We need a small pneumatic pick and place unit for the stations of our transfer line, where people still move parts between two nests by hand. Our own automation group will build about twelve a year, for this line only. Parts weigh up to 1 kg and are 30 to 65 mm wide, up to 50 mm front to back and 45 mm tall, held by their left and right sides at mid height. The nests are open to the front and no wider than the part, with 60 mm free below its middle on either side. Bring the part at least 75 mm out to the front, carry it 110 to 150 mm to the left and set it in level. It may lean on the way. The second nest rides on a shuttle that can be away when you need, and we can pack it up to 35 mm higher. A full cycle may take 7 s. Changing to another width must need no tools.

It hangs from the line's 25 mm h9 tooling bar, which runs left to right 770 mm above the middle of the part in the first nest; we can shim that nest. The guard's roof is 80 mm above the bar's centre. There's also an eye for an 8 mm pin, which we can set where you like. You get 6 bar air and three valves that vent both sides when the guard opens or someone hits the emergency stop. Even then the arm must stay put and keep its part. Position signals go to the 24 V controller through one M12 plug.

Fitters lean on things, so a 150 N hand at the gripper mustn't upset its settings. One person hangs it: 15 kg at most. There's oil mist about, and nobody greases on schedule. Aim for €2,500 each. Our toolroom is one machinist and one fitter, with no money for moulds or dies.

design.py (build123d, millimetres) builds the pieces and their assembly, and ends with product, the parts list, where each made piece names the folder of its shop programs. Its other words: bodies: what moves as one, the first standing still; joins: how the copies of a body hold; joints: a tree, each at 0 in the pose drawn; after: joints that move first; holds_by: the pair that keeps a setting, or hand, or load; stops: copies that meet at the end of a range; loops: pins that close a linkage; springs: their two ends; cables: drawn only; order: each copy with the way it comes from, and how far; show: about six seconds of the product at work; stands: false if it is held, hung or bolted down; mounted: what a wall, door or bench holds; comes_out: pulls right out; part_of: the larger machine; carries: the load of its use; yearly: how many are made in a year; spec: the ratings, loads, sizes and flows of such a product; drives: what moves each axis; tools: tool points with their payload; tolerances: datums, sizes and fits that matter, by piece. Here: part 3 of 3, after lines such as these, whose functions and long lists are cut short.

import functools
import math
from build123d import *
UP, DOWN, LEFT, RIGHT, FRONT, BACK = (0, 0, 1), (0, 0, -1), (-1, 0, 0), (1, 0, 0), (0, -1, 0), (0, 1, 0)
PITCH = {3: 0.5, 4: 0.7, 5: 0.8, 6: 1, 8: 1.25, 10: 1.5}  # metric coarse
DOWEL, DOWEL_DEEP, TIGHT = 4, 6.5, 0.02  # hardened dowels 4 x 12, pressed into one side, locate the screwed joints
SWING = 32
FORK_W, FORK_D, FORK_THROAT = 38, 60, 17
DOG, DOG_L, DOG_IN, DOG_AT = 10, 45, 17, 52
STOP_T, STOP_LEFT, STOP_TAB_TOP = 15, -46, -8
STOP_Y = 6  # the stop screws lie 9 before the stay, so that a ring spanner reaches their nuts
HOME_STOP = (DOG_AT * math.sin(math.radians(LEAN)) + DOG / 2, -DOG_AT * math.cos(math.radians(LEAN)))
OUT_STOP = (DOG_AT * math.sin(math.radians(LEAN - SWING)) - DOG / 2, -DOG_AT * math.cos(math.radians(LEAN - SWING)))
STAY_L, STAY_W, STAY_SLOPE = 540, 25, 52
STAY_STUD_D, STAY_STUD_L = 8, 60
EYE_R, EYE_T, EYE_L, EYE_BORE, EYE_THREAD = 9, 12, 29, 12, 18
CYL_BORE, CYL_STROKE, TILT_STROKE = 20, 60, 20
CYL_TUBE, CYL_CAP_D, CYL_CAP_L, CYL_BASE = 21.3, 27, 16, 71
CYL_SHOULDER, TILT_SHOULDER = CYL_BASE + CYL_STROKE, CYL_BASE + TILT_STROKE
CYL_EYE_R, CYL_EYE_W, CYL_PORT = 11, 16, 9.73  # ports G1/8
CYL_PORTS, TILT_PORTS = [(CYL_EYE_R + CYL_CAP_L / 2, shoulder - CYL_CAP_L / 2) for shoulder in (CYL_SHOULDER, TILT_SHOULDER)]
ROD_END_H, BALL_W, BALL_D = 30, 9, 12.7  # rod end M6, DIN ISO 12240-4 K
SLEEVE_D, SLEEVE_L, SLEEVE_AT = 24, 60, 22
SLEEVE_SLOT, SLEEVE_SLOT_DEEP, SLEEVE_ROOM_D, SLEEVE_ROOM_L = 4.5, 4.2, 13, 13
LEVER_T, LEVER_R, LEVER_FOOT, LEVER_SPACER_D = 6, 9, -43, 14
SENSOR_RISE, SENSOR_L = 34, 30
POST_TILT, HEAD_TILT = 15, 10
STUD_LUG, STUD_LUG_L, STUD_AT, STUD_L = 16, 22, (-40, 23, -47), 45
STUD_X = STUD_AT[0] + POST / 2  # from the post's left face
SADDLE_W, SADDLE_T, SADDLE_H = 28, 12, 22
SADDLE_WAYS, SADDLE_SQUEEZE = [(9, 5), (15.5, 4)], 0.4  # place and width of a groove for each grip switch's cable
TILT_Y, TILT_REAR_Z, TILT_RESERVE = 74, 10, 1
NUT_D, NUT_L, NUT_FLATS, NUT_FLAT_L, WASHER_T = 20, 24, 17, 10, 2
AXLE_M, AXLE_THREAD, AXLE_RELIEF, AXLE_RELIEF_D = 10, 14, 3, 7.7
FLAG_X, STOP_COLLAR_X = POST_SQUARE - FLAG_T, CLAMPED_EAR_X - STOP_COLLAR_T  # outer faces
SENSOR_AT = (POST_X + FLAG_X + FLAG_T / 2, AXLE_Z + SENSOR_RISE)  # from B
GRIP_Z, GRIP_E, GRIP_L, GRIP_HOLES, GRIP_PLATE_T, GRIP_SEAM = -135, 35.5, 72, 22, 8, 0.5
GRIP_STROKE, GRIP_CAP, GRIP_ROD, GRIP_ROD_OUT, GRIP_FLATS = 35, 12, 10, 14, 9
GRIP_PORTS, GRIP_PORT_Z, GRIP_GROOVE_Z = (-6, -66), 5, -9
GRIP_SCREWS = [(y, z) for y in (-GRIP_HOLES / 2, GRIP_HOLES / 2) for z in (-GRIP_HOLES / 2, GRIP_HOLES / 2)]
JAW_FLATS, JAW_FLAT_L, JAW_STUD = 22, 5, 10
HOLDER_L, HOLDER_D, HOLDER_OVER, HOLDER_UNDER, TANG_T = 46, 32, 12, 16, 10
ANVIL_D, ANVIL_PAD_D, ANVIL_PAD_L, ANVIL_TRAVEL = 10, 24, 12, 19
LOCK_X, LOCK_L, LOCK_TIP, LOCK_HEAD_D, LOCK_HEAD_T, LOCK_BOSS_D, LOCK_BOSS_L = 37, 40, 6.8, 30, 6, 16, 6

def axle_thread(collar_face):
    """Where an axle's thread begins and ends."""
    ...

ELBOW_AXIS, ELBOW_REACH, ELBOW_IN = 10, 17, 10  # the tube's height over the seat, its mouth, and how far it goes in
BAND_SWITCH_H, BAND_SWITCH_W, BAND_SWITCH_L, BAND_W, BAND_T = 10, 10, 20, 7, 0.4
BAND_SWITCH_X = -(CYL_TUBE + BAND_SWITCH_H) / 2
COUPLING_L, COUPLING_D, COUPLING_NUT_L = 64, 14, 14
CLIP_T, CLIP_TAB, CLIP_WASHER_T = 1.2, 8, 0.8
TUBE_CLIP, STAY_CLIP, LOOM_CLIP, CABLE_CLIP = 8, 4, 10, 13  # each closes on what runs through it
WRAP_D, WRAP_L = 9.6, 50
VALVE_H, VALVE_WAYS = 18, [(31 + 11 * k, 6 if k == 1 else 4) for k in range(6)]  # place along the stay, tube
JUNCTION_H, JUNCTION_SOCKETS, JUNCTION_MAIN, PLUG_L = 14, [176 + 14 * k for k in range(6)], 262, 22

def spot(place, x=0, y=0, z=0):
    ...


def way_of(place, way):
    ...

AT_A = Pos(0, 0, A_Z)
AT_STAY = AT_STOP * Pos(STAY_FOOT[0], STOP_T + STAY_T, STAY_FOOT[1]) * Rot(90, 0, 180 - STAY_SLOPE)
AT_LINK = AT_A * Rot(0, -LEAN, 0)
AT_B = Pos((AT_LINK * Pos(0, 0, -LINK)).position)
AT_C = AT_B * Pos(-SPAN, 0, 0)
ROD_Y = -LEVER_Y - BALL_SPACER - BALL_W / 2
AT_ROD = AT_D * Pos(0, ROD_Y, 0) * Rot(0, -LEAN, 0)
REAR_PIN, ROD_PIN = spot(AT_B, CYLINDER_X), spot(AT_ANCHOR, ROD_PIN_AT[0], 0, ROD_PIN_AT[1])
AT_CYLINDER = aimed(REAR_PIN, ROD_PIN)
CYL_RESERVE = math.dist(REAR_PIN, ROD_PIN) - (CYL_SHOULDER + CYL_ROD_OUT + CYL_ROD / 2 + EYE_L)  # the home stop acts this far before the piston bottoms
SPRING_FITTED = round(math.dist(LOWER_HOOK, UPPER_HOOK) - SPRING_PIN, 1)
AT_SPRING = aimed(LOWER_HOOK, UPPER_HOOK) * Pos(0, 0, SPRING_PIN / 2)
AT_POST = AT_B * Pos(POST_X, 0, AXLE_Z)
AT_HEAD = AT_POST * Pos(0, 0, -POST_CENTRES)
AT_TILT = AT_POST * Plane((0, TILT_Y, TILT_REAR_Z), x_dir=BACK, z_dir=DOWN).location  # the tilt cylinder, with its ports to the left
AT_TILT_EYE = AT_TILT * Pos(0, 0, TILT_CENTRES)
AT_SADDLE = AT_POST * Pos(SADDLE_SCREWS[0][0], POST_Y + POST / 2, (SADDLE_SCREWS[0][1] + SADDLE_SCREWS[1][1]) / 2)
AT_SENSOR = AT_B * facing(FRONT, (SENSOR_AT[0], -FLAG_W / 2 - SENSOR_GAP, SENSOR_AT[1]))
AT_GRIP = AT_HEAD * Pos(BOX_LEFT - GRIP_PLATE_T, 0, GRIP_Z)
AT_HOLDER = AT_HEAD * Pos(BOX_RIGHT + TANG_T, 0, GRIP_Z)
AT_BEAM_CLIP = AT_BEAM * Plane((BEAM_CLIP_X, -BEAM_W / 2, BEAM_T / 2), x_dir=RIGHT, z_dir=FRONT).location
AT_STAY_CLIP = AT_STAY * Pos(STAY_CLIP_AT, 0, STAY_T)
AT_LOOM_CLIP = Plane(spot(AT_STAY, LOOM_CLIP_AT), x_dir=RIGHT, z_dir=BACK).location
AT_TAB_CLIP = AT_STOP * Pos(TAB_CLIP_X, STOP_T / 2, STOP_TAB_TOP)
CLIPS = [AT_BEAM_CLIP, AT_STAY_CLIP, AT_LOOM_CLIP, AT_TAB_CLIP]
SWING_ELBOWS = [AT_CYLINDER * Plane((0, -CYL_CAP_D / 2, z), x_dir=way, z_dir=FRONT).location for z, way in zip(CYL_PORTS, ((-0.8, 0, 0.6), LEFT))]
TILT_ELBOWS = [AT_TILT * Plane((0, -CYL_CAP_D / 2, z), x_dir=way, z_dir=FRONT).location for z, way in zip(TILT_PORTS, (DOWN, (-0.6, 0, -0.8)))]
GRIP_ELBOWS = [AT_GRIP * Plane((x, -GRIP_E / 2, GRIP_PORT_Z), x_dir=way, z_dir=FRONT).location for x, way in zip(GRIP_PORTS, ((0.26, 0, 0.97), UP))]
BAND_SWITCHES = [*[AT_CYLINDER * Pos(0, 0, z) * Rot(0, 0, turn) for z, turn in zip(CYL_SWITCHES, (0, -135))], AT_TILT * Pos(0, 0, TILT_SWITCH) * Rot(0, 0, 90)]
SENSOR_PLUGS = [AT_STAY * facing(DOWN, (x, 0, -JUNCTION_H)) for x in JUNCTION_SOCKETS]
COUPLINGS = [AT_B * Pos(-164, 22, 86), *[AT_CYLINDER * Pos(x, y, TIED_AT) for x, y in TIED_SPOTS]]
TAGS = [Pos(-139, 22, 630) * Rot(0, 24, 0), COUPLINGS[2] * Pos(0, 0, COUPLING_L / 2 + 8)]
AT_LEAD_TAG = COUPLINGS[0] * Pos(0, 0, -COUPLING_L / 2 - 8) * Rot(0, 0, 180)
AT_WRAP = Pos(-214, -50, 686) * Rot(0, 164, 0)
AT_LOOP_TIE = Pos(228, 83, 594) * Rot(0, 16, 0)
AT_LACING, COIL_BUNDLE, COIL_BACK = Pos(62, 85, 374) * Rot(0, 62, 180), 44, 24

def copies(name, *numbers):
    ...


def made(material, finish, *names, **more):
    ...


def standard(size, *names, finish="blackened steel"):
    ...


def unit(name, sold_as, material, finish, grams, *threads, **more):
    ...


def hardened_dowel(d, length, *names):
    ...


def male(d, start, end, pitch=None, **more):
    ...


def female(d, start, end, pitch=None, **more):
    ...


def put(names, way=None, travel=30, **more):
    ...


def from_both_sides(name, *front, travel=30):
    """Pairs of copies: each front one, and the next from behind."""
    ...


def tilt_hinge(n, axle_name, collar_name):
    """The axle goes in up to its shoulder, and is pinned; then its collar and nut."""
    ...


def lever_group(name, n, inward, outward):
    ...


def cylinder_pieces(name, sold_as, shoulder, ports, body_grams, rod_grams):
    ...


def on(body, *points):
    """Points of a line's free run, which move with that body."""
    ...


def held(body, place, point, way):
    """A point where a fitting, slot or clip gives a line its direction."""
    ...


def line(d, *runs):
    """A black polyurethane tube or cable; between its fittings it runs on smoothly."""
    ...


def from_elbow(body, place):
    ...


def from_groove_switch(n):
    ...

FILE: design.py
def to_valve(n):
    """Into one of its ways, from the stay's lower edge."""
    return [station for y in (STAY_W / 2 + 1, STAY_W / 2 - 6) for station in held("frame", AT_STAY, (VALVE_WAYS[n][0], y, -VALVE_H / 2), FRONT)]


def up_the_sleeve(side):
    x = side * (SLEEVE_D - SLEEVE_SLOT_DEEP) / 2
    return [station for z in (SLEEVE_AT + SLEEVE_L, SLEEVE_AT) for station in held("side rod", AT_ROD, (x, 0, -z), UP)]


def through_clip(place, d, across=0, up=0, way=FRONT):
    """At an offset from the clip's middle."""
    return [station for y in (-6, 6) for station in held("frame", place, (across - d / 2 - CLIP_TAB, way[1] * y, d / 2 + CLIP_T + up), way)]


def over_beam_clip(offset, bend=17):
    """Over a bend, down through the clip, and on through the wrap."""
    over = held("frame", AT_BEAM_CLIP, (bend - TUBE_CLIP / 2 - CLIP_TAB, bend + 6, TUBE_CLIP / 2 + CLIP_T + offset + 1), LEFT)
    wrapped = [station for z in (-7, WRAP_L + 1) for station in held("frame", AT_WRAP, (0, -offset, z), UP)]
    return over + through_clip(AT_BEAM_CLIP, TUBE_CLIP, up=offset) + wrapped


def through_tab_clip(turn):
    """One of three cables, on the stop plate's tab."""
    r = (CABLE_CLIP - 6) / 2
    return through_clip(AT_TAB_CLIP, CABLE_CLIP, r * math.cos(math.radians(turn)), r * math.sin(math.radians(turn)), BACK)


def up_the_loom_clip(across, up):
    return through_clip(AT_LOOM_CLIP, LOOM_CLIP, across, up)


def from_band_switch(body, n, way):
    return held(body, BAND_SWITCHES[n], (BAND_SWITCH_X - 2, 0, way[2] * BAND_SWITCH_L / 2), way)


def up_the_saddle(n):
    x, d = SADDLE_WAYS[n]
    return [station for z in (-SADDLE_H / 2 - 1, SADDLE_H / 2 + 1) for station in held("post", AT_SADDLE, (x, (d - SADDLE_SQUEEZE) / 2, z), UP)]


def through_loop_tie(offset):
    return [station for z in (9, -9) for station in held("frame", AT_LOOP_TIE, (0, offset, z), DOWN)]


def through_tag(body, n):
    return [station for z in (-7.5, 7.5) for station in held(body, TAGS[n], (0, 0, z), UP)]


def coupling_end(body, n, side):
    """Its plug's or its socket's cable, always from below upward."""
    return [station for z in sorted((0, side * COUPLING_L / 2)) for station in held(body, COUPLINGS[n], (0, 0, z), UP)]


def to_plug(n, way=FRONT, bend=27):
    """Along that way behind the stay, and round a bend into a plug of the junction box."""
    over = (JUNCTION_SOCKETS[n] - way[0] * bend, -way[1] * bend, -JUNCTION_H - PLUG_L - bend)
    return held("frame", AT_STAY, over, way) + held("frame", SENSOR_PLUGS[n], (0, 0, PLUG_L), DOWN)


def lacing():
    turn = [station for k in range(5) for station in held("frame", AT_LACING * Rot(0, 0, -90 * k), (0, COIL_BUNDLE / 2, 0.8 * k), RIGHT)]
    return {"d": 3, "finish": NYLON, "through": turn + held("frame", AT_LACING, (72, COIL_BUNDLE / 2 + 6, 3), RIGHT)}


def coil_turn(x, z, r, y, first, last, rise=0):
    """Spare length: an arc about (x, z) from one angle to the other, which moves back by rise. Its left side passes behind the tilt cylinder."""
    steps = round(abs(last - first) / 45)
    angles = [math.radians(first + (last - first) * k / steps) for k in range(steps + 1)]
    spots = [(x + r * math.cos(a), y + rise * k / steps, z + r * math.sin(a)) for k, a in enumerate(angles)]
    return on("frame", *[(round(u, 1), round(v + COIL_BACK * min(1, max(0, (30 - u) / 45)), 1), round(w, 1)) for u, v, w in spots])


STEEL, ALUMINIUM, BRONZE = "mild steel S235", "aluminium 6061-T6", "phosphor bronze"
STRONG_STEEL, FREE_CUTTING, ALLOY_STEEL = "structural steel S355", "free-cutting steel 11SMnPb30", "alloy steel 42CrMo4"
PAINTED, BLACKENED, ANODISED = "#1d1b19 paint", "blackened steel", "#322d27 anodised aluminium"
SWING_CYLINDER, TILT_CYLINDER = [f"round air cylinder 20 x {stroke}, ISO 6432, adjustable air cushions, magnetic piston, 188 N at 6 bar" for stroke in (CYL_STROKE, TILT_STROKE)]
GRIP_CYLINDER = "compact air cylinder 20 x 35, extended rod, magnetic piston, 188 N at 6 bar"
COUPLING = "moulded M12 A plug and socket, 3 pins, mated, 250 V 4 A, IP67"
TIE, NYLON = "cable tie 3.6 x 140, nylon, 180 N", "#e6dfcc plastic"
ROD_END = "female rod end M6, {}-hand, bore 6, 6.8 kN"
FLOW_ELBOW = "one-way flow control elbow R1/8 taper with sealant, 4 mm tube, meter-out, 10 bar"
BAND_SWITCH = "cylinder reed switch for band mounting, 24 V 40 mA"
P_CLIPS = {"Tube clip": TUBE_CLIP, "Stay clip": STAY_CLIP, "Loom clip": LOOM_CLIP, "Cable clip": CABLE_CLIP}
ALONG_LINK, ACROSS_LINK = way_of(AT_LINK, UP), way_of(AT_LINK, RIGHT)
ALONG_CYLINDER, UP_THE_STAY = way_of(AT_CYLINDER, UP), way_of(AT_STAY, RIGHT)
DOWN_LINK, BACK_ACROSS_LINK = way_of(AT_LINK, DOWN), way_of(AT_LINK, LEFT)

product = {
    "name": "Pneumatic pick and place unit",
    "yearly": 12,
    "stands": False,
    "mounted": ["Clamp body-1", "Clamp cap-1"],
    "part_of": "transfer line",
    "pieces": {
        **made(STEEL, "nickel", "Clamp cap", "Clamp body", "Clamp neck", "Clamp pad"),
        **made(STEEL, PAINTED, "Beam", "Rod lug", "Post tube", "Post end plate", "Post boss", "Post clevis"),
        **made(STEEL, PAINTED, "Stud lug", threads=[female(6, (STUD_X, 0, STUD_LUG / 2), (STUD_X, 0, -STUD_LUG / 2))]),
        **made(STEEL, BLACKENED, "Beam fork", "Main link", "Anchor", "Anchor strap", "Stud block", "Tilt clevis"),
        **made(STRONG_STEEL, BLACKENED, "Stay", "Flag collar", "Stop collar"),
        **made(STEEL, BLACKENED, "Stop plate", threads=[female(6, (x, STOP_Y, z), (x + depth, STOP_Y, z)) for x, z, depth in ((FORK_W / 2, HOME_STOP[1], -8), (STOP_LEFT, OUT_STOP[1], 14))]),
        **made(STEEL, BLACKENED, "Rod eye", threads=[female(8, (0, 0, -EYE_L), (0, 0, EYE_THREAD - EYE_L))]),
        **made(FREE_CUTTING, BLACKENED, "Keeper", "Side rod", "Lever spacer"),
        **made(FREE_CUTTING, BLACKENED, "Preload nut", threads=[female(AXLE_M, (0, 0, 0), (0, 0, NUT_L))]),
        **made("stainless steel 303", "stainless steel", "Ball spacer", "Saddle sleeve"),
        **made("case-hardening steel 16MnCr5", "steel", "Pivot pin"),
        **made(ALLOY_STEEL, "steel", "Rod pin", "Cylinder pin", "Upper spring pin", "Lower spring pin"),
        **made(ALLOY_STEEL, BLACKENED, "Jaw", threads=[male(6, (0, 0, -2), (0, 0, -JAW_STUD))]),
        **made(ALLOY_STEEL, BLACKENED, "Anvil"),
        **made(ALLOY_STEEL, BLACKENED, "Tilt axle", threads=[male(AXLE_M, *[(0, 0, z) for z in axle_thread(FLAG_X)])]),
        **made(ALLOY_STEEL, BLACKENED, "Head axle", threads=[male(AXLE_M, *[(0, 0, z) for z in axle_thread(STOP_COLLAR_X)])]),
        **made(BRONZE, "bronze", "Cylinder spacer"),
        **made(ALUMINIUM, ANODISED, "Bracket fork", "Pivot bracket", "Cable saddle", "Head box", "Left ear", "Right ear", "Left leg", "Right leg", "Cylinder plate", "Anvil holder"),
        **made(ALUMINIUM, ANODISED, "Lever", threads=[female(8, (SENSOR_AT[0], 0, SENSOR_AT[1]), (SENSOR_AT[0], LEVER_T, SENSOR_AT[1]), 1)]),
        **made("stainless steel 304", "stainless steel", "Return spring"),
        **made("acetal (POM)", "black plastic", "Rod sleeve"),
        **made("PET", "white plastic", "Label"),
        **standard("ISO4762 M4x20", "Junction screw"),
        **standard("ISO4762 M4x25", "Valve screw"),
        **standard("ISO4762 M4x60", "Saddle screw", finish="zinc steel"),
        **standard("ISO4762 M5x16", "Cap screw", "Lever screw", "Ear screw", "Holder screw"),
        **standard("ISO4762 M5x20", "Cylinder plate screw"),
        **standard("ISO4762 M5x30", "Anchor screw"),
        **standard("ISO4762 M5x35", "Clevis screw"),
        **standard("ISO4762 M6x16", "Pad screw"),
        **standard("ISO4762 M6x20", "Beam fork screw", "Upper ball screw", "Lever spacer screw"),
        **standard("ISO4762 M6x25", "Stop plate screw"),
        **standard("ISO4762 M6x30", "Bracket fork screw"),
        **standard("ISO4762 M6x30", "Lower ball screw", finish="zinc steel"),
        **standard("ISO4762 M6x40", "Leg screw"),
        **standard("ISO7380 M4x10", "Clip screw", finish="zinc steel"),
        **standard("ISO7089 M4", "Clip washer", finish="zinc steel"),
        **standard("ISO7089 M10", "Axle washer", finish="zinc steel"),
        **standard("ISO7380 M5x10", "Keeper screw", "Box screw"),
        **standard("ISO10642 M5x16", "Stud block screw", "Grip cylinder screw"),
        **standard("ISO10642 M6x20", "Stay screw"),
        **standard("ISO4026 M3x8", "Sleeve screw"),
        **standard("ISO4035 M6", "Stop lock nut", "Upper rod nut", "Stud nut", finish="zinc steel"),
        **standard("ISO4035 M8", "Rod eye nut", finish="zinc steel"),
        **standard("ISO4035 M8x1", "Switch nut", finish="nickel"),
        **hardened_dowel(DOWEL, 12, "Pad dowel", "Clevis dowel", "Beam dowel", "Stop plate dowel", "Anchor dowel", "Bracket dowel", "Lever dowel", "Ear dowel", "Leg dowel", "Cylinder plate dowel", "Holder dowel"),
        **hardened_dowel(DOG, DOG_L, "Stop dog"),
        **hardened_dowel(STAY_STUD_D, STAY_STUD_L, "Stay stud"),
        **standard("DIN6799 6", "Pin clip"),
        **standard("DIN6799 4", "Spring pin clip"),
        **standard("DIN6799 7", "Anvil clip"),
        **unit("Lower rod nut", "thin nut M6, left-hand", "steel", "zinc steel", 1.4, female(6, (0, 0, 0), (0, 0, 3), hand="left")),
        **unit("Post stop stud", f"long hexagon socket set screw M6 x {STUD_L}, flat point, 45H", "steel", "zinc steel", 7.7, male(6, (0, 0, 0), (0, 0, -STUD_L))),
        **unit("Home stop screw", "socket head stop screw M6 x 16, tip hardened to 50 HRC", "hardened steel", "zinc steel", 5.7, male(6, (0, 0, 0), (0, 0, -16))),
        **unit("Out stop screw", "socket head stop screw M6 x 25, tip hardened to 50 HRC", "hardened steel", BLACKENED, 7.6, male(6, (0, 0, 0), (0, 0, -25))),
        **unit("Rest button", "hardened rest button 10 x 6, shank 6 n6, DIN 6321 A", "hardened steel", "steel", 5.6),
        **unit("Cross pin", "slotted spring pin ISO 8752 5 x 28, heavy duty, 17.54 kN", "spring steel", BLACKENED, 2.567),
        **unit("Pivot bush", "flanged sintered bush 12 x 18 x 12, flange 24 x 3", "sintered bronze SINT-A50, oil-soaked", "bronze", 15.1),
        **unit("Rod eye bush", "sintered bronze bush 8 x 12 x 12", "sintered bronze SINT-A50, oil-soaked", "bronze", 5),
        **unit("Thumb screw", f"knurled thumb screw M8 x {LOCK_L}, low, head 30 x 6", "steel", "#6b5b43 steel", 48, male(8, (0, 0, 0), (0, 0, -LOCK_L))),
        **unit("Upper rod end", ROD_END.format("right"), "zinc steel", "zinc steel", 19.6, female(6, (0, 0, -ROD_END_H), (0, 0, 12 - ROD_END_H), hand="right")),
        **unit("Lower rod end", ROD_END.format("left"), "zinc steel", "zinc steel", 19.6, female(6, (0, 0, -ROD_END_H), (0, 0, 12 - ROD_END_H), hand="left")),
        **unit("Upper rod end ball", ROD_END.format("right"), "bearing steel", "chrome", 5.4),
        **unit("Lower rod end ball", ROD_END.format("left"), "bearing steel", "chrome", 5.4),
        **cylinder_pieces("Swing cylinder", SWING_CYLINDER, CYL_SHOULDER, CYL_PORTS, 160, 69),
        **cylinder_pieces("Tilt cylinder", TILT_CYLINDER, TILT_SHOULDER, TILT_PORTS, 146, 53),
        **unit("Grip cylinder body", GRIP_CYLINDER, "aluminium", PAINTED, 178,
               *[female(5, (0, y, z), (-10, y, z)) for y, z in GRIP_SCREWS],
               *[female(5, (x, -GRIP_E / 2, GRIP_PORT_Z), (x, 4.5 - GRIP_E / 2, GRIP_PORT_Z)) for x in GRIP_PORTS]),
        **unit("Grip cylinder rod", GRIP_CYLINDER, "stainless steel", "stainless steel", 45, female(6, (GRIP_ROD_OUT, 0, 0), (GRIP_ROD_OUT - 12, 0, 0))),
        **unit("Swing elbow", FLOW_ELBOW, "brass and PBT", "nickel", 16, male(CYL_PORT, (0, 0, 0), (0, 0, -4), 0.907)),
        **unit("Tilt elbow", FLOW_ELBOW, "brass and PBT", "nickel", 16, male(CYL_PORT, (0, 0, 0), (0, 0, -4), 0.907)),
        **unit("Opening elbow", "one-way flow control elbow M5, 6 mm tube, meter-out, 10 bar", "brass and PBT", "black plastic", 8, male(5, (0, 0, 0), (0, 0, -4))),
        **unit("Closing elbow", "one-way flow control elbow M5, 4 mm tube, meter-out, 10 bar", "brass and PBT", "black plastic", 7, male(5, (0, 0, 0), (0, 0, -4))),
        **standard("ORING 5x1", "Elbow seal", finish="black rubber"),
        **unit("Swing switch", BAND_SWITCH, "PBT", "#e8e4d8 plastic", 6),
        **unit("Tilt switch", BAND_SWITCH, "PBT", "#e8e4d8 plastic", 6),
        **unit("Switch band", "switch mounting band clamp for a 20 mm cylinder", "stainless steel 304", "stainless steel", 2, flexible=True),
        **unit("Grip switch", "cylinder reed switch for a 4 mm groove, with knurled M3 clamp screw, head 10 x 4, 24 V 40 mA", "PBT", "black plastic", 7),
        **unit("Proximity switch", "inductive proximity switch M8 x 1, 2 mm, PNP, 24 V 10 mA", "brass", "nickel", 10, male(8, (0, 0, 0.5), (0, 0, SENSOR_L), 1)),
        **unit("Holding valve", "double pilot check valve manifold, 3 stations with manual bleed, push-in 4 and 6 mm, 8 bar", "aluminium and PBT", "black plastic", 120),
        **unit("Junction box", "passive sensor junction box, 6 x M8 to M12 A 8 pins, 30 V 2 A, IP67", "PBT", "black plastic", 70,
               *[female(8, (x, 0, -JUNCTION_H), (x, 0, 6 - JUNCTION_H), 1) for x in JUNCTION_SOCKETS]),
        **unit("Sensor plug", "moulded cable plug M8 A, 3 pins, straight, 60 V 3 A", "TPU", "black plastic", 5, male(8, (0, 0, 0), (0, 0, -5), 1)),
        **unit("Coupling", COUPLING, "TPU", "black plastic", 12),
        **unit("Coupling nut", COUPLING, "brass", "nickel", 10),
        **unit("Cable tag", "wrap-round cable flag label 14 x 40, vinyl", "PVC", "#d8c9a0 plastic", 0.3, flexible=True),
        **unit("Lead tag", "wrap-round cable flag label 14 x 25, vinyl", "PVC", "#d8c9a0 plastic", 0.2, flexible=True),
        **unit("Tube wrap", f"spiral wrap for 8 mm, {WRAP_L} long, black", "HDPE", "black plastic", 1, flexible=True),
        **{name: unit(name, f"nylon P-clip {d} mm, 10 wide, M4, natural", "PA66", NYLON, round(0.4 + d / 20, 1), flexible=True)[name] for name, d in P_CLIPS.items()},
        **unit("Coupling tie", TIE, "PA66", "black plastic", 0.7, flexible=True),
        **unit("Wrap tie", TIE, "PA66", NYLON, 0.7, flexible=True),
        **unit("Sleeve tie", TIE, "PA66", NYLON, 0.7, flexible=True),
        **unit("Loop tie", TIE, "PA66", NYLON, 0.7, flexible=True),
    },
    "bodies": {
        "frame": ["Beam-1"],
        "link": ["Main link-1", *copies("Pivot bush", 1, 2, 3, 4), "Stop dog-1", "Anchor-1", "Anchor dowel-1", "Anchor strap-1", *copies("Anchor screw", 1, 2),
                 "Rod pin-1", "Upper spring pin-1", *copies("Pin clip", 1, 2), *copies("Spring pin clip", 1, 2)],

        "bracket": ["Pivot bracket-1", "Bracket fork-1", *copies("Bracket fork screw", 1, 2), *copies("Bracket dowel", 1, 2), "Pivot pin-2", *copies("Keeper", 3, 4),
                    *copies("Keeper screw", 3, 4), *copies("Lever", 1, 2), *copies("Lever dowel", 1, 2, 3, 4), *copies("Lever screw", 1, 2, 3, 4),
                    "Lever spacer-1", "Lever spacer screw-1", *copies("Ball spacer", 1, 2), "Lower ball screw-1", "Lower rod end ball-1", "Cylinder pin-1", "Lower spring pin-1",
                    *copies("Pin clip", 3, 4, 5, 6), *copies("Spring pin clip", 3, 4), *copies("Cylinder spacer", 1, 2), "Proximity switch-1", "Switch nut-1",
                    *copies("Pivot bush", 5, 6), "Rest button-1", "Tilt clevis-1", *copies("Clevis dowel", 1, 2), *copies("Clevis screw", 1, 2), "Rod pin-2"],
        "side rod": ["Side rod-1", "Upper rod end-1", "Lower rod end-1", "Upper rod nut-1", "Lower rod nut-1", "Rod sleeve-1", "Sleeve screw-1", *copies("Sleeve tie", 1, 2)],
        "barrel": ["Swing cylinder body-1", *copies("Swing elbow", 1, 2), *copies("Swing switch", 1, 2), *copies("Switch band", 1, 2),
                   *copies("Coupling", 2, 3), *copies("Coupling nut", 2, 3), "Coupling tie-1", "Cable tag-2"],
        "piston": ["Swing cylinder rod-1", "Rod eye-1", "Rod eye bush-1", "Rod eye nut-1", "Coupling-1", "Coupling nut-1", "Cable tag-1", "Lead tag-1"],
        "tilt barrel": ["Tilt cylinder body-1", *copies("Tilt elbow", 1, 2), "Tilt switch-1", "Switch band-3"],
        "tilt piston": ["Tilt cylinder rod-1", "Rod eye-2", "Rod eye bush-2", "Rod eye nut-2"],
        "post": ["Post tube-1", *copies("Post end plate", 1, 2), *copies("Post boss", 1, 2), "Stud lug-1", "Post stop stud-1", "Stud nut-1", "Post clevis-1", "Rod pin-3",
                 *copies("Pin clip", 7, 8), "Cable saddle-1", *copies("Saddle sleeve", 1, 2), *copies("Saddle screw", 1, 2), "Label-1", "Tilt axle-1", "Head axle-1",
                 *copies("Cross pin", 1, 2), "Flag collar-1", "Stop collar-1", *copies("Axle washer", 1, 2), "Preload nut-1"],
        "head lock": ["Preload nut-2"],
        "head": ["Head box-1", "Box screw-1", "Left ear-1", "Right ear-1", *copies("Ear dowel", 1, 2), *copies("Ear screw", 1, 2, 3, 4),
                 "Left leg-1", "Right leg-1", *copies("Leg dowel", 1, 2, 3, 4), *copies("Leg screw", 1, 2, 3, 4), "Cylinder plate dowel-1", "Cylinder plate-1",
                 *copies("Cylinder plate screw", 1, 2), "Grip cylinder body-1", *copies("Grip cylinder screw", 1, 2, 3, 4), "Opening elbow-1", "Closing elbow-1",
                 *copies("Elbow seal", 1, 2), *copies("Grip switch", 1, 2), "Anvil holder-1", *copies("Holder dowel", 1, 2), *copies("Holder screw", 1, 2)],
        "jaw": ["Grip cylinder rod-1", "Jaw-1"],
        "anvil": ["Anvil-1", "Anvil clip-1"],
        "anvil lock": ["Thumb screw-1"],
    },
    # The jaw, the post axle's nut and every screw without a lock nut, but for the thumb and sleeve screws and the grip switches' knurled ones, go in with medium thread locker
    "joins": [
        ["Rod lug-1", "Beam-1", "weld"],  # all welds are TIG fillets
        *[["Clamp neck-1", other, "weld"] for other in ("Clamp pad-1", "Clamp body-1")],
        *[[other, "Post tube-1", "weld"] for other in ("Stud lug-1", "Post clevis-1")],
        *[[f"Post end plate-{n}", other, "weld"] for n in (1, 2) for other in ("Post tube-1", f"Post boss-{n}")],
        *[[pin_name, home, "press"] for home, pin_names in {
            "Beam-1": copies("Pad dowel", 1, 2),
            "Beam fork-1": copies("Beam dowel", 1, 2) + copies("Stop plate dowel", 1, 2),
            "Main link-1": [*copies("Pivot bush", 1, 2, 3, 4), "Stop dog-1", "Anchor dowel-1"],
            "Stud block-1": ["Stay stud-1"],
            "Pivot bracket-1": [*copies("Pivot bush", 5, 6), "Rest button-1", *copies("Bracket dowel", 1, 2), *copies("Lever dowel", 1, 2, 3, 4), *copies("Clevis dowel", 1, 2)],
            "Lever-1": ["Cylinder spacer-1", "Ball spacer-1"],
            "Lever-2": ["Cylinder spacer-2", "Ball spacer-2"],
            "Head box-1": copies("Ear dowel", 1, 2) + copies("Leg dowel", 1, 2, 3, 4),
            "Left leg-1": ["Cylinder plate dowel-1"],
            "Right leg-1": copies("Holder dowel", 1, 2),
            "Post boss-1": ["Cross pin-1"],
            "Post boss-2": ["Cross pin-2"],
            "Rod eye-1": ["Rod eye bush-1"],
            "Rod eye-2": ["Rod eye bush-2"],
        }.items() for pin_name in pin_names],
        *[[f"Switch band-{n}", other, "clamp"] for n in (1, 2) for other in ("Swing cylinder body-1", f"Swing switch-{n}")],
        *[["Switch band-3", other, "clamp"] for other in ("Tilt cylinder body-1", "Tilt switch-1")],
        *[[f"Grip switch-{n}", "Grip cylinder body-1", "clamp"] for n in (1, 2)],
        *[[f"Sleeve tie-{n}", "Rod sleeve-1", "tie"] for n in (1, 2)],
        ["Wrap tie-1", "Tube wrap-1", "tie"],
        *[["Coupling tie-1", other, "tie"] for other in ("Swing cylinder body-1", *copies("Coupling nut", 2, 3))],
        ["Label-1", "Post tube-1", "glue"],
    ],
    # The levers' dowel holes are reamed at a trial assembly, with a mandrel through both seats of the cylinder's pin
    "tolerances": {"together": [["Lever", "Pivot bracket"]]},
    "joints": [
        {"name": "swing", "type": "hinge", "on": "frame", "moves": "link", "at": spot(AT_A), "axis": BACK, "range": [0, SWING]},
        {"name": "bracket pivot", "type": "hinge", "on": "link", "moves": "bracket", "at": spot(AT_B), "axis": BACK},
        {"name": "side rod pivot", "type": "hinge", "on": "frame", "moves": "side rod", "at": spot(AT_ROD), "axis": BACK},  # a ball joint
        {"name": "cylinder pivot", "type": "hinge", "on": "bracket", "moves": "barrel", "at": REAR_PIN, "axis": BACK},
        {"name": "stroke", "type": "slide", "on": "barrel", "moves": "piston", "at": spot(AT_CYLINDER, 0, 0, CYL_SHOULDER), "axis": ALONG_CYLINDER},
        {"name": "post tilt", "type": "hinge", "on": "bracket", "moves": "post", "at": spot(AT_POST), "axis": LEFT, "range": [0, POST_TILT]},
        {"name": "tilt cylinder pivot", "type": "hinge", "on": "bracket", "moves": "tilt barrel", "at": spot(AT_TILT), "axis": LEFT},
        {"name": "tilt stroke", "type": "slide", "on": "tilt barrel", "moves": "tilt piston", "at": spot(AT_TILT, 0, 0, TILT_SHOULDER), "axis": DOWN},
        {"name": "head lock", "type": "screw", "on": "post", "moves": "head lock", "at": spot(AT_HEAD, STOP_COLLAR_X - WASHER_T), "axis": LEFT, "pitch": PITCH[AXLE_M],
         "range": [0, 10 * 360], "comes_out": True},
        {"name": "head tilt", "type": "hinge", "on": "post", "moves": "head", "at": spot(AT_HEAD), "axis": LEFT, "range": [-HEAD_TILT, HEAD_TILT],
         "after": {"head lock": 90}, "holds_by": ["Left ear-1", "Post boss-2"]},
        {"name": "grip", "type": "slide", "on": "head", "moves": "jaw", "at": spot(AT_GRIP), "axis": RIGHT, "range": [0, GRIP_STROKE]},
        {"name": "anvil lock", "type": "screw", "on": "head", "moves": "anvil lock", "at": spot(AT_HOLDER, LOCK_X, 0, -HOLDER_UNDER), "axis": DOWN, "pitch": PITCH[8],
         "range": [0, 15 * 360], "comes_out": True},
        {"name": "anvil", "type": "slide", "on": "head", "moves": "anvil", "at": spot(AT_HOLDER), "axis": RIGHT, "range": [0, ANVIL_TRAVEL],
         "after": {"anvil lock": 540}, "holds_by": ["Thumb screw-1", "Anvil-1"]},
    ],
    "loops": [
        {"between": ["side rod", "bracket"], "at": spot(AT_C, 0, ROD_Y), "axis": BACK},  # a ball joint
        {"between": ["piston", "link"], "at": ROD_PIN, "axis": BACK},
        {"between": ["tilt piston", "post"], "at": spot(AT_TILT_EYE), "axis": LEFT},
    ],
    "stops": [
        {"joint": "swing", "at": 0, "between": ["Stop dog-1", "Home stop screw-1"]},
        {"joint": "swing", "at": SWING, "between": ["Stop dog-1", "Out stop screw-1"]},
        {"joint": "post tilt", "at": 0, "between": ["Post stop stud-1", "Rest button-1"]},
        *[{"joint": "head tilt", "at": angle, "between": ["Stop collar-1", "Head box-1"]} for angle in (-HEAD_TILT, HEAD_TILT)],
        {"joint": "anvil", "at": 0, "between": ["Anvil clip-1", "Anvil holder-1"]},
        {"joint": "anvil", "at": ANVIL_TRAVEL, "between": ["Anvil-1", "Anvil holder-1"]},
    ],
    "springs": [{"copy": "Return spring-1", "from": ["bracket", spot(AT_SPRING)], "to": ["link", spot(AT_SPRING, 0, 0, SPRING_FITTED)]}],
    # Each cylinder pushes 188 N: rated is 70% of that, and peak what its seals leave. The swing's lever arm falls from 117 to 88 mm;
    # fully out, weight and payload ask 8.3 N m and the spring 2.6 N m. Speeding up asks 3.5 N m at home, where 19 N m are spare.
    "drives": [
        {"joint": "swing", "by": ["Swing cylinder body-1", "Swing cylinder rod-1"], "rated": 11.5, "peak": 15, "speed": 45},
        {"joint": "post tilt", "by": ["Tilt cylinder body-1", "Tilt cylinder rod-1"], "rated": 8, "peak": 10, "speed": 40},
        {"joint": "grip", "by": ["Grip cylinder body-1", "Grip cylinder rod-1"], "rated": 130, "peak": 170, "speed": 100},
    ],
    # The line's two nests are open to the front and no wider than the part; the second stands 127 mm to the left of the first, and 27 mm higher.
    # The gripper comes on and goes off along y, across its grip, and the arm swings only while the post is out.
    # A waiting part lies 1 mm off the anvil, and the jaw pushes it over; its lower back edge dips 0.8 mm on the way out.
    # The line has still to agree to hollow both nests' floors to that edge's arc, and to cut back the first nest's edge for the thumb screw.
    # The gripper is longer than its travel, so the second nest rides on the line's shuttle. While the arm swings back with the post out,
    # the shuttle takes it and its part away along +y, and the next part is fed; the post comes in only when both are reported.
    # The nest returns while the arm carries that part across.
    "tools": [{"on": "Jaw-1", "at": spot(AT_HOLDER, -ANVIL_TRAVEL - ANVIL_PAD_L - 25), "payload_kg": 1}],
    # Air: 0.6 MPa through a soft-start valve and three 5/3 exhaust-centre valves of the line, which plug into the holding valve;
    #   7 l/min of free air at ten cycles a minute.
    #   Swing cylinder and tilt cylinder: two 4 mm tubes each. Grip cylinder: a 6 mm tube opens it, a 4 mm tube closes it.
    # 24 V DC, 0.1 A, fused at 1 A in the line's controller, through the junction box's M12 socket.
    #   Six inputs, each with its own three-core cable: swing home, swing out, post in, post out, grip closed, grip open.
    #   The five cylinder switches slide along their cylinders; grip closed is set on the part.
    # The linkage is open, so the unit runs only inside the line's guard. The guard's door and the emergency stop centre the three valves.
    #   The holding valve then shuts both ends of each cylinder: the arm stands where it is, the part stays held, and the restart is throttled.
    #   For service it is bled by hand, and the spring draws the arm home. Before release the bleed must be changed to work from outside the shut guard.
    # Every line is gripped where it leaves the frame, and its free run is long enough for full swing and full tilt together.
    "cables": [
        # swing out, swing home
        line(4, from_elbow("barrel", SWING_ELBOWS[0]), on("barrel", (-140, -52, 546)), up_the_sleeve(1), on("frame", (-146, -36, 724), (-146, -44, 754), (-170, -43, 774)),
             over_beam_clip(2), on("frame", (-176, -54, 600), (-131, -51, 586), (-60, -50, 585), (-4, -38, 584), (34, -6, 579), (58, 26, 556), (64, 42, 500), (58, 52, 444),
                                   (74, 60, 416), (98, 62, 425)), to_valve(2)),
        line(4, from_elbow("barrel", SWING_ELBOWS[1]), on("barrel", (-110, -33, 604)), on("side rod", (-158, -44, 605)), up_the_sleeve(-1), on("frame", (-186, -36, 724), (-174, -39, 764)),
             over_beam_clip(-2), on("frame", (-178, -48, 619), (-134, -46, 623), (-90, -42, 618), (-45, -36, 600), (0, -30, 577), (36, -2, 568), (65, 26, 545), (71, 40, 496),
                                    (66, 50, 448), (86, 61, 430)), to_valve(3)),
        # grip close, grip open: they pass no clip, and each ends in a free turn that gives as the head moves away
        line(4, from_elbow("head", GRIP_ELBOWS[1]), on("head", (-160, -52, 135), (-131, -58, 194), (-100, -38, 211), (-57, -28, 213)), on("post", (14, -18, 229)),
             on("frame", (78, -2, 272), (122, 14, 315), (148, 38, 358), (162, 68, 394), (156, 98, 416), (128, 112, 406), (106, 100, 385), (98, 76, 388), (110, 63, 407)), to_valve(0)),
        line(6, from_elbow("head", GRIP_ELBOWS[0]), on("head", (-107, -46, 104), (-86, -56, 126), (-51, -56, 144), (-6, -44, 192)), on("post", (13, -34, 226)),
             on("frame", (58, -22, 325), (81, 2, 371), (101, 20, 432), (96, 21, 483), (68, 24, 500), (45, 36, 470), (50, 48, 425), (76, 58, 402), (102, 62, 414)), to_valve(1)),
        # post out and post in: with two switch cables they make a loom, which hangs from the stay behind the link
        line(4, from_elbow("tilt barrel", TILT_ELBOWS[0]), on("bracket", (-58, 74, 455), (-33, 67, 485)), on("link", (9, 49, 514), (18, 45, 559)), on("frame", (-17, 55, 597)),
             up_the_loom_clip(2.1, 2.1), on("frame", (-18, 65, 665), (14, 62, 664), (40, 61, 630), (64, 61, 585), (78, 59, 530), (64, 62, 484), (64, 62, 450), (86, 62, 445)), to_valve(4)),
        line(4, from_elbow("tilt barrel", TILT_ELBOWS[1]), on("tilt barrel", (-59, 56, 390)), on("bracket", (-58, 60, 452), (-34, 60, 489)), on("link", (3, 45, 519), (10, 42, 557)),
             on("frame", (-21, 57, 595)), up_the_loom_clip(-2.1, 2.1),
             on("frame", (-17, 69, 671), (17, 62, 668), (44, 61, 633), (69, 61, 586), (83, 59, 530), (64, 69, 488), (69, 66, 461), (82, 63, 458)), to_valve(5)),
        # post in switch
        line(3, held("bracket", AT_SENSOR, (0, 0, SENSOR_L + 3), UP), on("bracket", (-98, -58, 456), (-120, -49, 482), (-140, -17, 502), (-147, 15, 504)),
             held("piston", AT_LEAD_TAG, (0, 0, -7.5), UP), coupling_end("piston", 0, -1)),
        line(6, coupling_end("piston", 0, 1), through_tag("piston", 0), on("piston", (-116, 16, 668)), on("frame", (-87, 5, 700), (-63, 12, 718)), through_tab_clip(120),
             on("frame", (-41, 76, 719), (14, 72, 708), (50, 68, 698), (78, 68, 677), (91, 70, 648), (86, 76, 606), (98, 88, 520)),
             coil_turn(38, 440, 78, 91, 0, -315), coil_turn(30, 432, 62, 91, 0, -315), coil_turn(26, 428, 50, 91, 0, -180, 7), on("frame", (-12, 124, 490)), to_plug(0)),
        # swing home and swing out switches
        line(3, from_band_switch("barrel", 0, UP), coupling_end("barrel", 1, -1)),
        line(3, from_band_switch("barrel", 1, DOWN), held("barrel", AT_CYLINDER, (3.4, 16.1, 78), (-0.925, 0.38, 0)), held("barrel", COUPLINGS[2], (0, 0, -51), UP),
             coupling_end("barrel", 2, -1)),
        line(6, coupling_end("barrel", 1, 1), on("barrel", (-40, -6, 666), (-46, -19, 693)), on("frame", (-55, -6, 712)), through_tab_clip(240),
             on("frame", (-38, 73, 713), (14, 76, 686), (44, 74, 654), (62, 74, 613), (73, 76, 575), (75, 77, 535), (68, 77, 490)),
             coil_turn(22, 426, 45, 77, 0, -180), on("frame", (-2, 104, 474), (38, 104, 506), (72, 104, 548), (84, 92, 612), (98, 80, 664), (133, 78, 703), (175, 80, 714), (217, 80, 684),
                                                     (235, 85, 636)),
             through_loop_tie(3.1), on("frame", (193, 84, 520), (146, 85, 440), (110, 81, 390)), coil_turn(40, 452, 94, 77, -75, -195), on("frame", (-36, 104, 526)), to_plug(2)),
        line(6, coupling_end("barrel", 2, 1), through_tag("barrel", 1), on("barrel", (-30, 16, 666), (-36, -8, 696)), on("frame", (-43, -6, 707)), through_tab_clip(0),
             on("frame", (-31, 69, 707), (10, 72, 679), (38, 72, 649), (56, 72, 610), (66, 76, 572), (68, 76, 535), (58, 70, 490)),
             coil_turn(20, 424, 36, 70, 0, -180), on("frame", (6, 97, 464), (46, 97, 498), (84, 98, 546), (100, 84, 604), (110, 72, 649), (134, 68, 686), (174, 70, 701), (214, 72, 676),
                                                     (231, 78, 634)),
             through_loop_tie(-3.1), on("frame", (188, 78, 520), (140, 80, 440), (100, 77, 397)), coil_turn(40, 452, 86, 70, -75, -195), on("frame", (-26, 98, 518)), to_plug(1)),
        # post out switch
        line(3, from_band_switch("tilt barrel", 2, DOWN), on("tilt barrel", (-53, 85, 400)), on("bracket", (-52, 81, 452), (-29, 70, 481)), on("link", (10, 52, 514), (18, 49, 559)),
             on("frame", (-13, 56, 601)), up_the_loom_clip(2.5, -2.3), on("frame", (-15, 68, 661), (12, 92, 656), (36, 104, 634)), to_plug(5, BACK, 15)),
        # grip closed and grip open switches; the second cable is led up behind the left leg, out of the part's way
        line(5, from_groove_switch(0), on("head", (-92, -31, 47), (-60, -37, 61), (-34, -45, 96), (-13, -48, 134), (3, -46, 168), (8, -24, 205)), on("post", (6, 8, 240), (-2, 36, 285), (-19, 43, 335)), up_the_saddle(0),
             on("bracket", (-13, 43, 444)), on("link", (10, 41, 506), (19, 32, 560)), on("frame", (-28, 48, 590)), up_the_loom_clip(-1.8, -1.8),
             on("frame", (-30, 70, 675), (14, 84, 676), (54, 84, 632), (78, 84, 570), (100, 82, 500)),
             coil_turn(34, 444, 78, 84, 0, -315), coil_turn(30, 436, 66, 84, 0, -180), on("frame", (-44, 112, 528)), to_plug(3)),
        line(4, from_groove_switch(1), on("head", (-113, 30, 47), (-96, 47, 82), (-70, 46, 122), (-30, 47, 160), (-6, 50, 205), (17, 58, 222), (46, 63, 203), (67, 46, 192), (60, 24, 201),
                                          (36, 27, 219)),
             on("post", (8, 44, 244), (-8, 50, 305)), up_the_saddle(1), on("post", (-10, 49, 430), (4, 58, 432), (17, 62, 404)),
             on("frame", (20, 50, 354), (49, 32, 321), (107, 26, 312), (136, 26, 345), (142, 36, 380)), through_clip(AT_STAY_CLIP, STAY_CLIP),
             on("frame", (178, 52, 421), (168, 74, 430), (140, 93, 436), (104, 108, 462), (64, 119, 526)), to_plug(4, RIGHT)),
        lacing(),
    ],
    "order": [
        put(["Beam-1"]),
        put(["Rod lug-1"], DOWN),
        put(copies("Pad dowel", 1, 2), UP),
        {"group": "clamp foot", "steps": [put(["Clamp pad-1"]), put(["Clamp neck-1"], UP), put(["Clamp body-1"], UP)]},
        put(["@clamp foot"], UP),
        put(copies("Pad screw", 1, 2, 3, 4), DOWN),
        {"group": "fork", "steps": [put(["Beam fork-1"]), put(copies("Beam dowel", 1, 2), UP), put(copies("Stop plate dowel", 1, 2), BACK)]},
        put(["@fork"], DOWN),
        put(copies("Beam fork screw", 1, 2), DOWN, 70),
        put(["Clamp cap-1"], UP),
        put(copies("Cap screw", 1, 2, 3, 4, 5, 6), UP, 40),
        {"group": "link", "steps": [
            put(["Main link-1"]),
            *from_both_sides("Pivot bush", 1, 3),
            put(["Stop dog-1"], BACK),
            put(["Anchor dowel-1"], BACK_ACROSS_LINK),
            put(["Anchor-1"], BACK_ACROSS_LINK),
            put(["Anchor strap-1"], ACROSS_LINK),
            put(copies("Anchor screw", 1, 2), ACROSS_LINK),
        ]},
        put(["@link"], DOWN, 45),
        put(["Pivot pin-1"], FRONT, 60),
        *from_both_sides("Keeper", 1),
        *from_both_sides("Keeper screw", 1),
        put(["Stop plate-1"], BACK),
        put(copies("Stop plate screw", 1, 2), BACK),
        lever_group("front lever", 1, BACK, FRONT),
        lever_group("rear lever", 2, FRONT, BACK),
        {"group": "bracket", "steps": [
            put(["Pivot bracket-1"]),
            put(["Pivot bush-5"], LEFT),
            put(["Pivot bush-6"], RIGHT),
            put(["Rest button-1"], DOWN),
            put(copies("Clevis dowel", 1, 2), BACK),
            put(["Tilt clevis-1"], BACK),
            put(copies("Clevis screw", 1, 2), FRONT, 45),
            put(copies("Bracket dowel", 1, 2), UP),
            put(["Bracket fork-1"], UP),
            put(copies("Bracket fork screw", 1, 2), UP, 75),
            *from_both_sides("Lever dowel", 1, 3),
            put(["@rear lever"], BACK),
            put(copies("Lever screw", 3, 4), BACK),
            put(["Lever spacer-1"], FRONT, 40),
            put(["Lever spacer screw-1"], BACK),
            put(["@front lever"], FRONT),
            put(copies("Lever screw", 1, 2), FRONT),
        ]},
        put(["@bracket"], DOWN, 45),
        put(["Pivot pin-2"], FRONT, 60),
        *from_both_sides("Keeper", 3),
        *from_both_sides("Keeper screw", 3),
        {"group": "side rod", "steps": [
            put(["Side rod-1"]),
            put(["Upper rod nut-1"], ALONG_LINK),
            put(["Upper rod end-1", "Upper rod end ball-1"], ALONG_LINK),
            put(["Rod sleeve-1"], DOWN_LINK, 200),
            put(["Sleeve screw-1"], BACK),
            put(copies("Sleeve tie", 1, 2), in_place="tied"),
            put(["Lower rod nut-1"], DOWN_LINK),
            put(["Lower rod end-1", "Lower rod end ball-1"], DOWN_LINK),
        ]},
        put(["@side rod"], FRONT),
        put(["Upper ball screw-1", "Lower ball screw-1"], FRONT, 35),
        put(["Return spring-1"], way_of(AT_SPRING, LEFT), 60),
        put(["Upper spring pin-1", "Lower spring pin-1"], FRONT, 55),
        put(copies("Spring pin clip", 1, 2, 3, 4), UP, 7),
        {"group": "cylinder", "steps": [
            put(["Swing cylinder body-1", "Swing cylinder rod-1"]),
            put(["Rod eye nut-1"], ALONG_CYLINDER),
            put(["Rod eye-1"], ALONG_CYLINDER),
            put(["Rod eye bush-1"], FRONT),
            *[put(copies("Swing switch", n + 1), way_of(at, LEFT)) for n, at in enumerate(BAND_SWITCHES[:2])],
            put(copies("Switch band", 1, 2), in_place="opened"),
        ]},
        put(["@cylinder"], (-0.8, 0, 0.6), 50),
        put(["Cylinder pin-1", "Rod pin-1"], FRONT, 55),
        put(copies("Pin clip", 1, 2, 3, 4), UP, 10),
        put(copies("Swing elbow", 1, 2), FRONT),
        {"group": "post", "steps": [
            put(["Post tube-1"]),
            put(["Post end plate-1"], UP),
            put(["Post end plate-2"], DOWN),
            put(["Post boss-1"], UP),
            put(["Post boss-2"], DOWN),
            put(["Stud lug-1"], LEFT),
            put(["Post clevis-1"], BACK),
            put(["Stud nut-1"], DOWN),
            put(["Post stop stud-1"], DOWN, 65),
            put(["Cable saddle-1"], BACK),
            put(copies("Saddle sleeve", 1, 2), FRONT, 55),
            put(copies("Saddle screw", 1, 2), FRONT, 65),
            put(["Label-1"], FRONT),
        ]},
        put(["@post"], DOWN, 40),
        *tilt_hinge(1, "Tilt axle", "Flag collar"),
        {"group": "tilt cylinder", "steps": [
            put(["Tilt cylinder body-1", "Tilt cylinder rod-1"]),
            put(["Rod eye nut-2"], DOWN),
            put(["Rod eye-2"], DOWN),
            put(["Rod eye bush-2"], LEFT),
            put(["Tilt switch-1"], LEFT),
            put(["Switch band-3"], in_place="opened"),
        ]},
        put(["@tilt cylinder"], BACK, 40),
        put(copies("Rod pin", 2, 3), LEFT, 40),
        put(copies("Pin clip", 5, 6, 7, 8), BACK, 10),
        put(copies("Tilt elbow", 1, 2), LEFT),
        put(["Switch nut-1"], FRONT),
        put(["Proximity switch-1"], FRONT),
        {"group": "grip", "steps": [
            put(["Grip cylinder body-1", "Grip cylinder rod-1"]),
            put(["Cylinder plate-1"], RIGHT),
            put(copies("Grip cylinder screw", 1, 2, 3, 4), RIGHT),
            put(["Jaw-1"], RIGHT),
            put(copies("Elbow seal", 1, 2), FRONT),
            put(["Opening elbow-1", "Closing elbow-1"], FRONT),
            *from_both_sides("Grip switch", 1),
        ]},
        {"group": "anvil", "steps": [put(["Anvil holder-1"]), put(["Anvil-1"], LEFT, 55), put(["Anvil clip-1"], DOWN, 15), put(["Thumb screw-1"], DOWN)]},
        {"group": "head", "steps": [
            put(["Head box-1"]),
            put(["Box screw-1"], UP),
            put(copies("Ear dowel", 1, 2), UP),
            put(["Left ear-1", "Right ear-1"], UP),
            put(copies("Ear screw", 1, 2, 3, 4), DOWN, 60),
            put(copies("Leg dowel", 1, 2, 3, 4), DOWN),
            put(["Left leg-1", "Right leg-1"], DOWN),
            put(copies("Leg screw", 1, 2, 3, 4), DOWN, 50),
            put(["Cylinder plate dowel-1"], LEFT),
            put(copies("Holder dowel", 1, 2), RIGHT),
            put(["@grip"], LEFT, 40),
            put(copies("Cylinder plate screw", 1, 2), LEFT),
            put(["@anvil"], RIGHT),
            put(copies("Holder screw", 1, 2), RIGHT),
        ]},
        put(["@head"], DOWN, 40),
        *tilt_hinge(2, "Head axle", "Stop collar"),
        {"group": "stud", "steps": [put(["Stud block-1"]), put(["Stay stud-1"], UP_THE_STAY)]},
        {"group": "stay", "steps": [
            put(["Stay-1"]),
            put(["@stud"], BACK),
            put(["Holding valve-1", "Junction box-1"], BACK),
            put(copies("Stud block screw", 1, 2, 3), FRONT),
            put(copies("Valve screw", 1, 2) + copies("Junction screw", 1, 2), BACK),
        ]},
        put(["@stay"], BACK),
        put(copies("Stay screw", 1, 2), BACK),
        put(["Stop lock nut-1"], RIGHT),
        put(["Stop lock nut-2"], LEFT),
        put(["Home stop screw-1"], RIGHT),
        put(["Out stop screw-1"], LEFT),
        put(copies("Sensor plug", 1, 2, 3, 4, 5, 6), BACK),
        *[put(copies(name, n), way_of(at, UP), 15) for k, (clip, at) in enumerate(zip(P_CLIPS, CLIPS), 1) for name, n in ((clip, 1), ("Clip washer", k), ("Clip screw", k))],
        *[put([f"Coupling-{n}", f"Coupling nut-{n}"], (-0.8, 0, 0.6), 20) for n in (3, 2, 1)],
        put([*copies("Cable tag", 1, 2), "Lead tag-1", "Tube wrap-1"], in_place="wound"),
        put(["Coupling tie-1", "Wrap tie-1", *copies("Loop tie", 1, 2)], in_place="tied"),
    ],
    # One cycle: grip, draw the part off its nest, carry it across, set it in, let go, draw off, swing back while the line indexes, and come on to the next part
    "show": [
        {"move": {"grip": GRIP_STROKE}, "seconds": 0.6},
        {"move": {"post tilt": POST_TILT}, "seconds": 0.6},
        {"move": {"swing": SWING}, "seconds": 1.2},
        {"move": {"post tilt": 0}, "seconds": 0.6},
        {"move": {"grip": 0}, "seconds": 0.6},
        {"move": {"post tilt": POST_TILT}, "seconds": 0.6},
        {"move": {"swing": 0}, "seconds": 1.2},
        {"move": {"post tilt": 0}, "seconds": 0.6},
    ],
    "carries": [{"on": ["Jaw-1", "Anvil-1"], "newtons": 10}],
    "spec": {
        "grams": 11000,
        "volts": 24,
        "loads": [
            {"joint": "swing", "newton_metres": 21},  # cylinder and spring, on the home stop
            {"joint": "post tilt", "newton_metres": 12},  # the cylinder, on the rest button
            {"on": "Anvil-1", "newtons": 188, "way": RIGHT},
            *[{"on": "Head box-1", "newtons": 150, "way": way} for way in (RIGHT, BACK, FRONT)],  # a hand
        ],
        "flows": [{"of": "air", "bar": 6, "bore": 2, "in": spot(elbow, ELBOW_REACH - 1, 0, ELBOW_AXIS), "out": chamber, "open": pose} for elbow, chamber, pose in (
            (SWING_ELBOWS[0], spot(AT_CYLINDER, 0, -7.5, CYL_EYE_R + CYL_CAP_L + CYL_RESERVE / 2), {"swing": 0}),
            (SWING_ELBOWS[1], spot(AT_CYLINDER, 0, -7, CYL_SHOULDER - CYL_CAP_L - 10), {"swing": 0}),
            (TILT_ELBOWS[0], spot(AT_TILT, 0, -7.5, CYL_EYE_R + CYL_CAP_L + TILT_RESERVE / 2), {"post tilt": 0}),
            (TILT_ELBOWS[1], spot(AT_TILT, 0, -7, TILT_SHOULDER - CYL_CAP_L - 10), {"post tilt": 0}),
            (GRIP_ELBOWS[0], spot(AT_GRIP, -GRIP_CAP - 10, -7.5), {"grip": 0}),
            (GRIP_ELBOWS[1], spot(AT_GRIP, GRIP_CAP - GRIP_L + 10, -7.5), {"grip": GRIP_STROKE}))],
    },
}
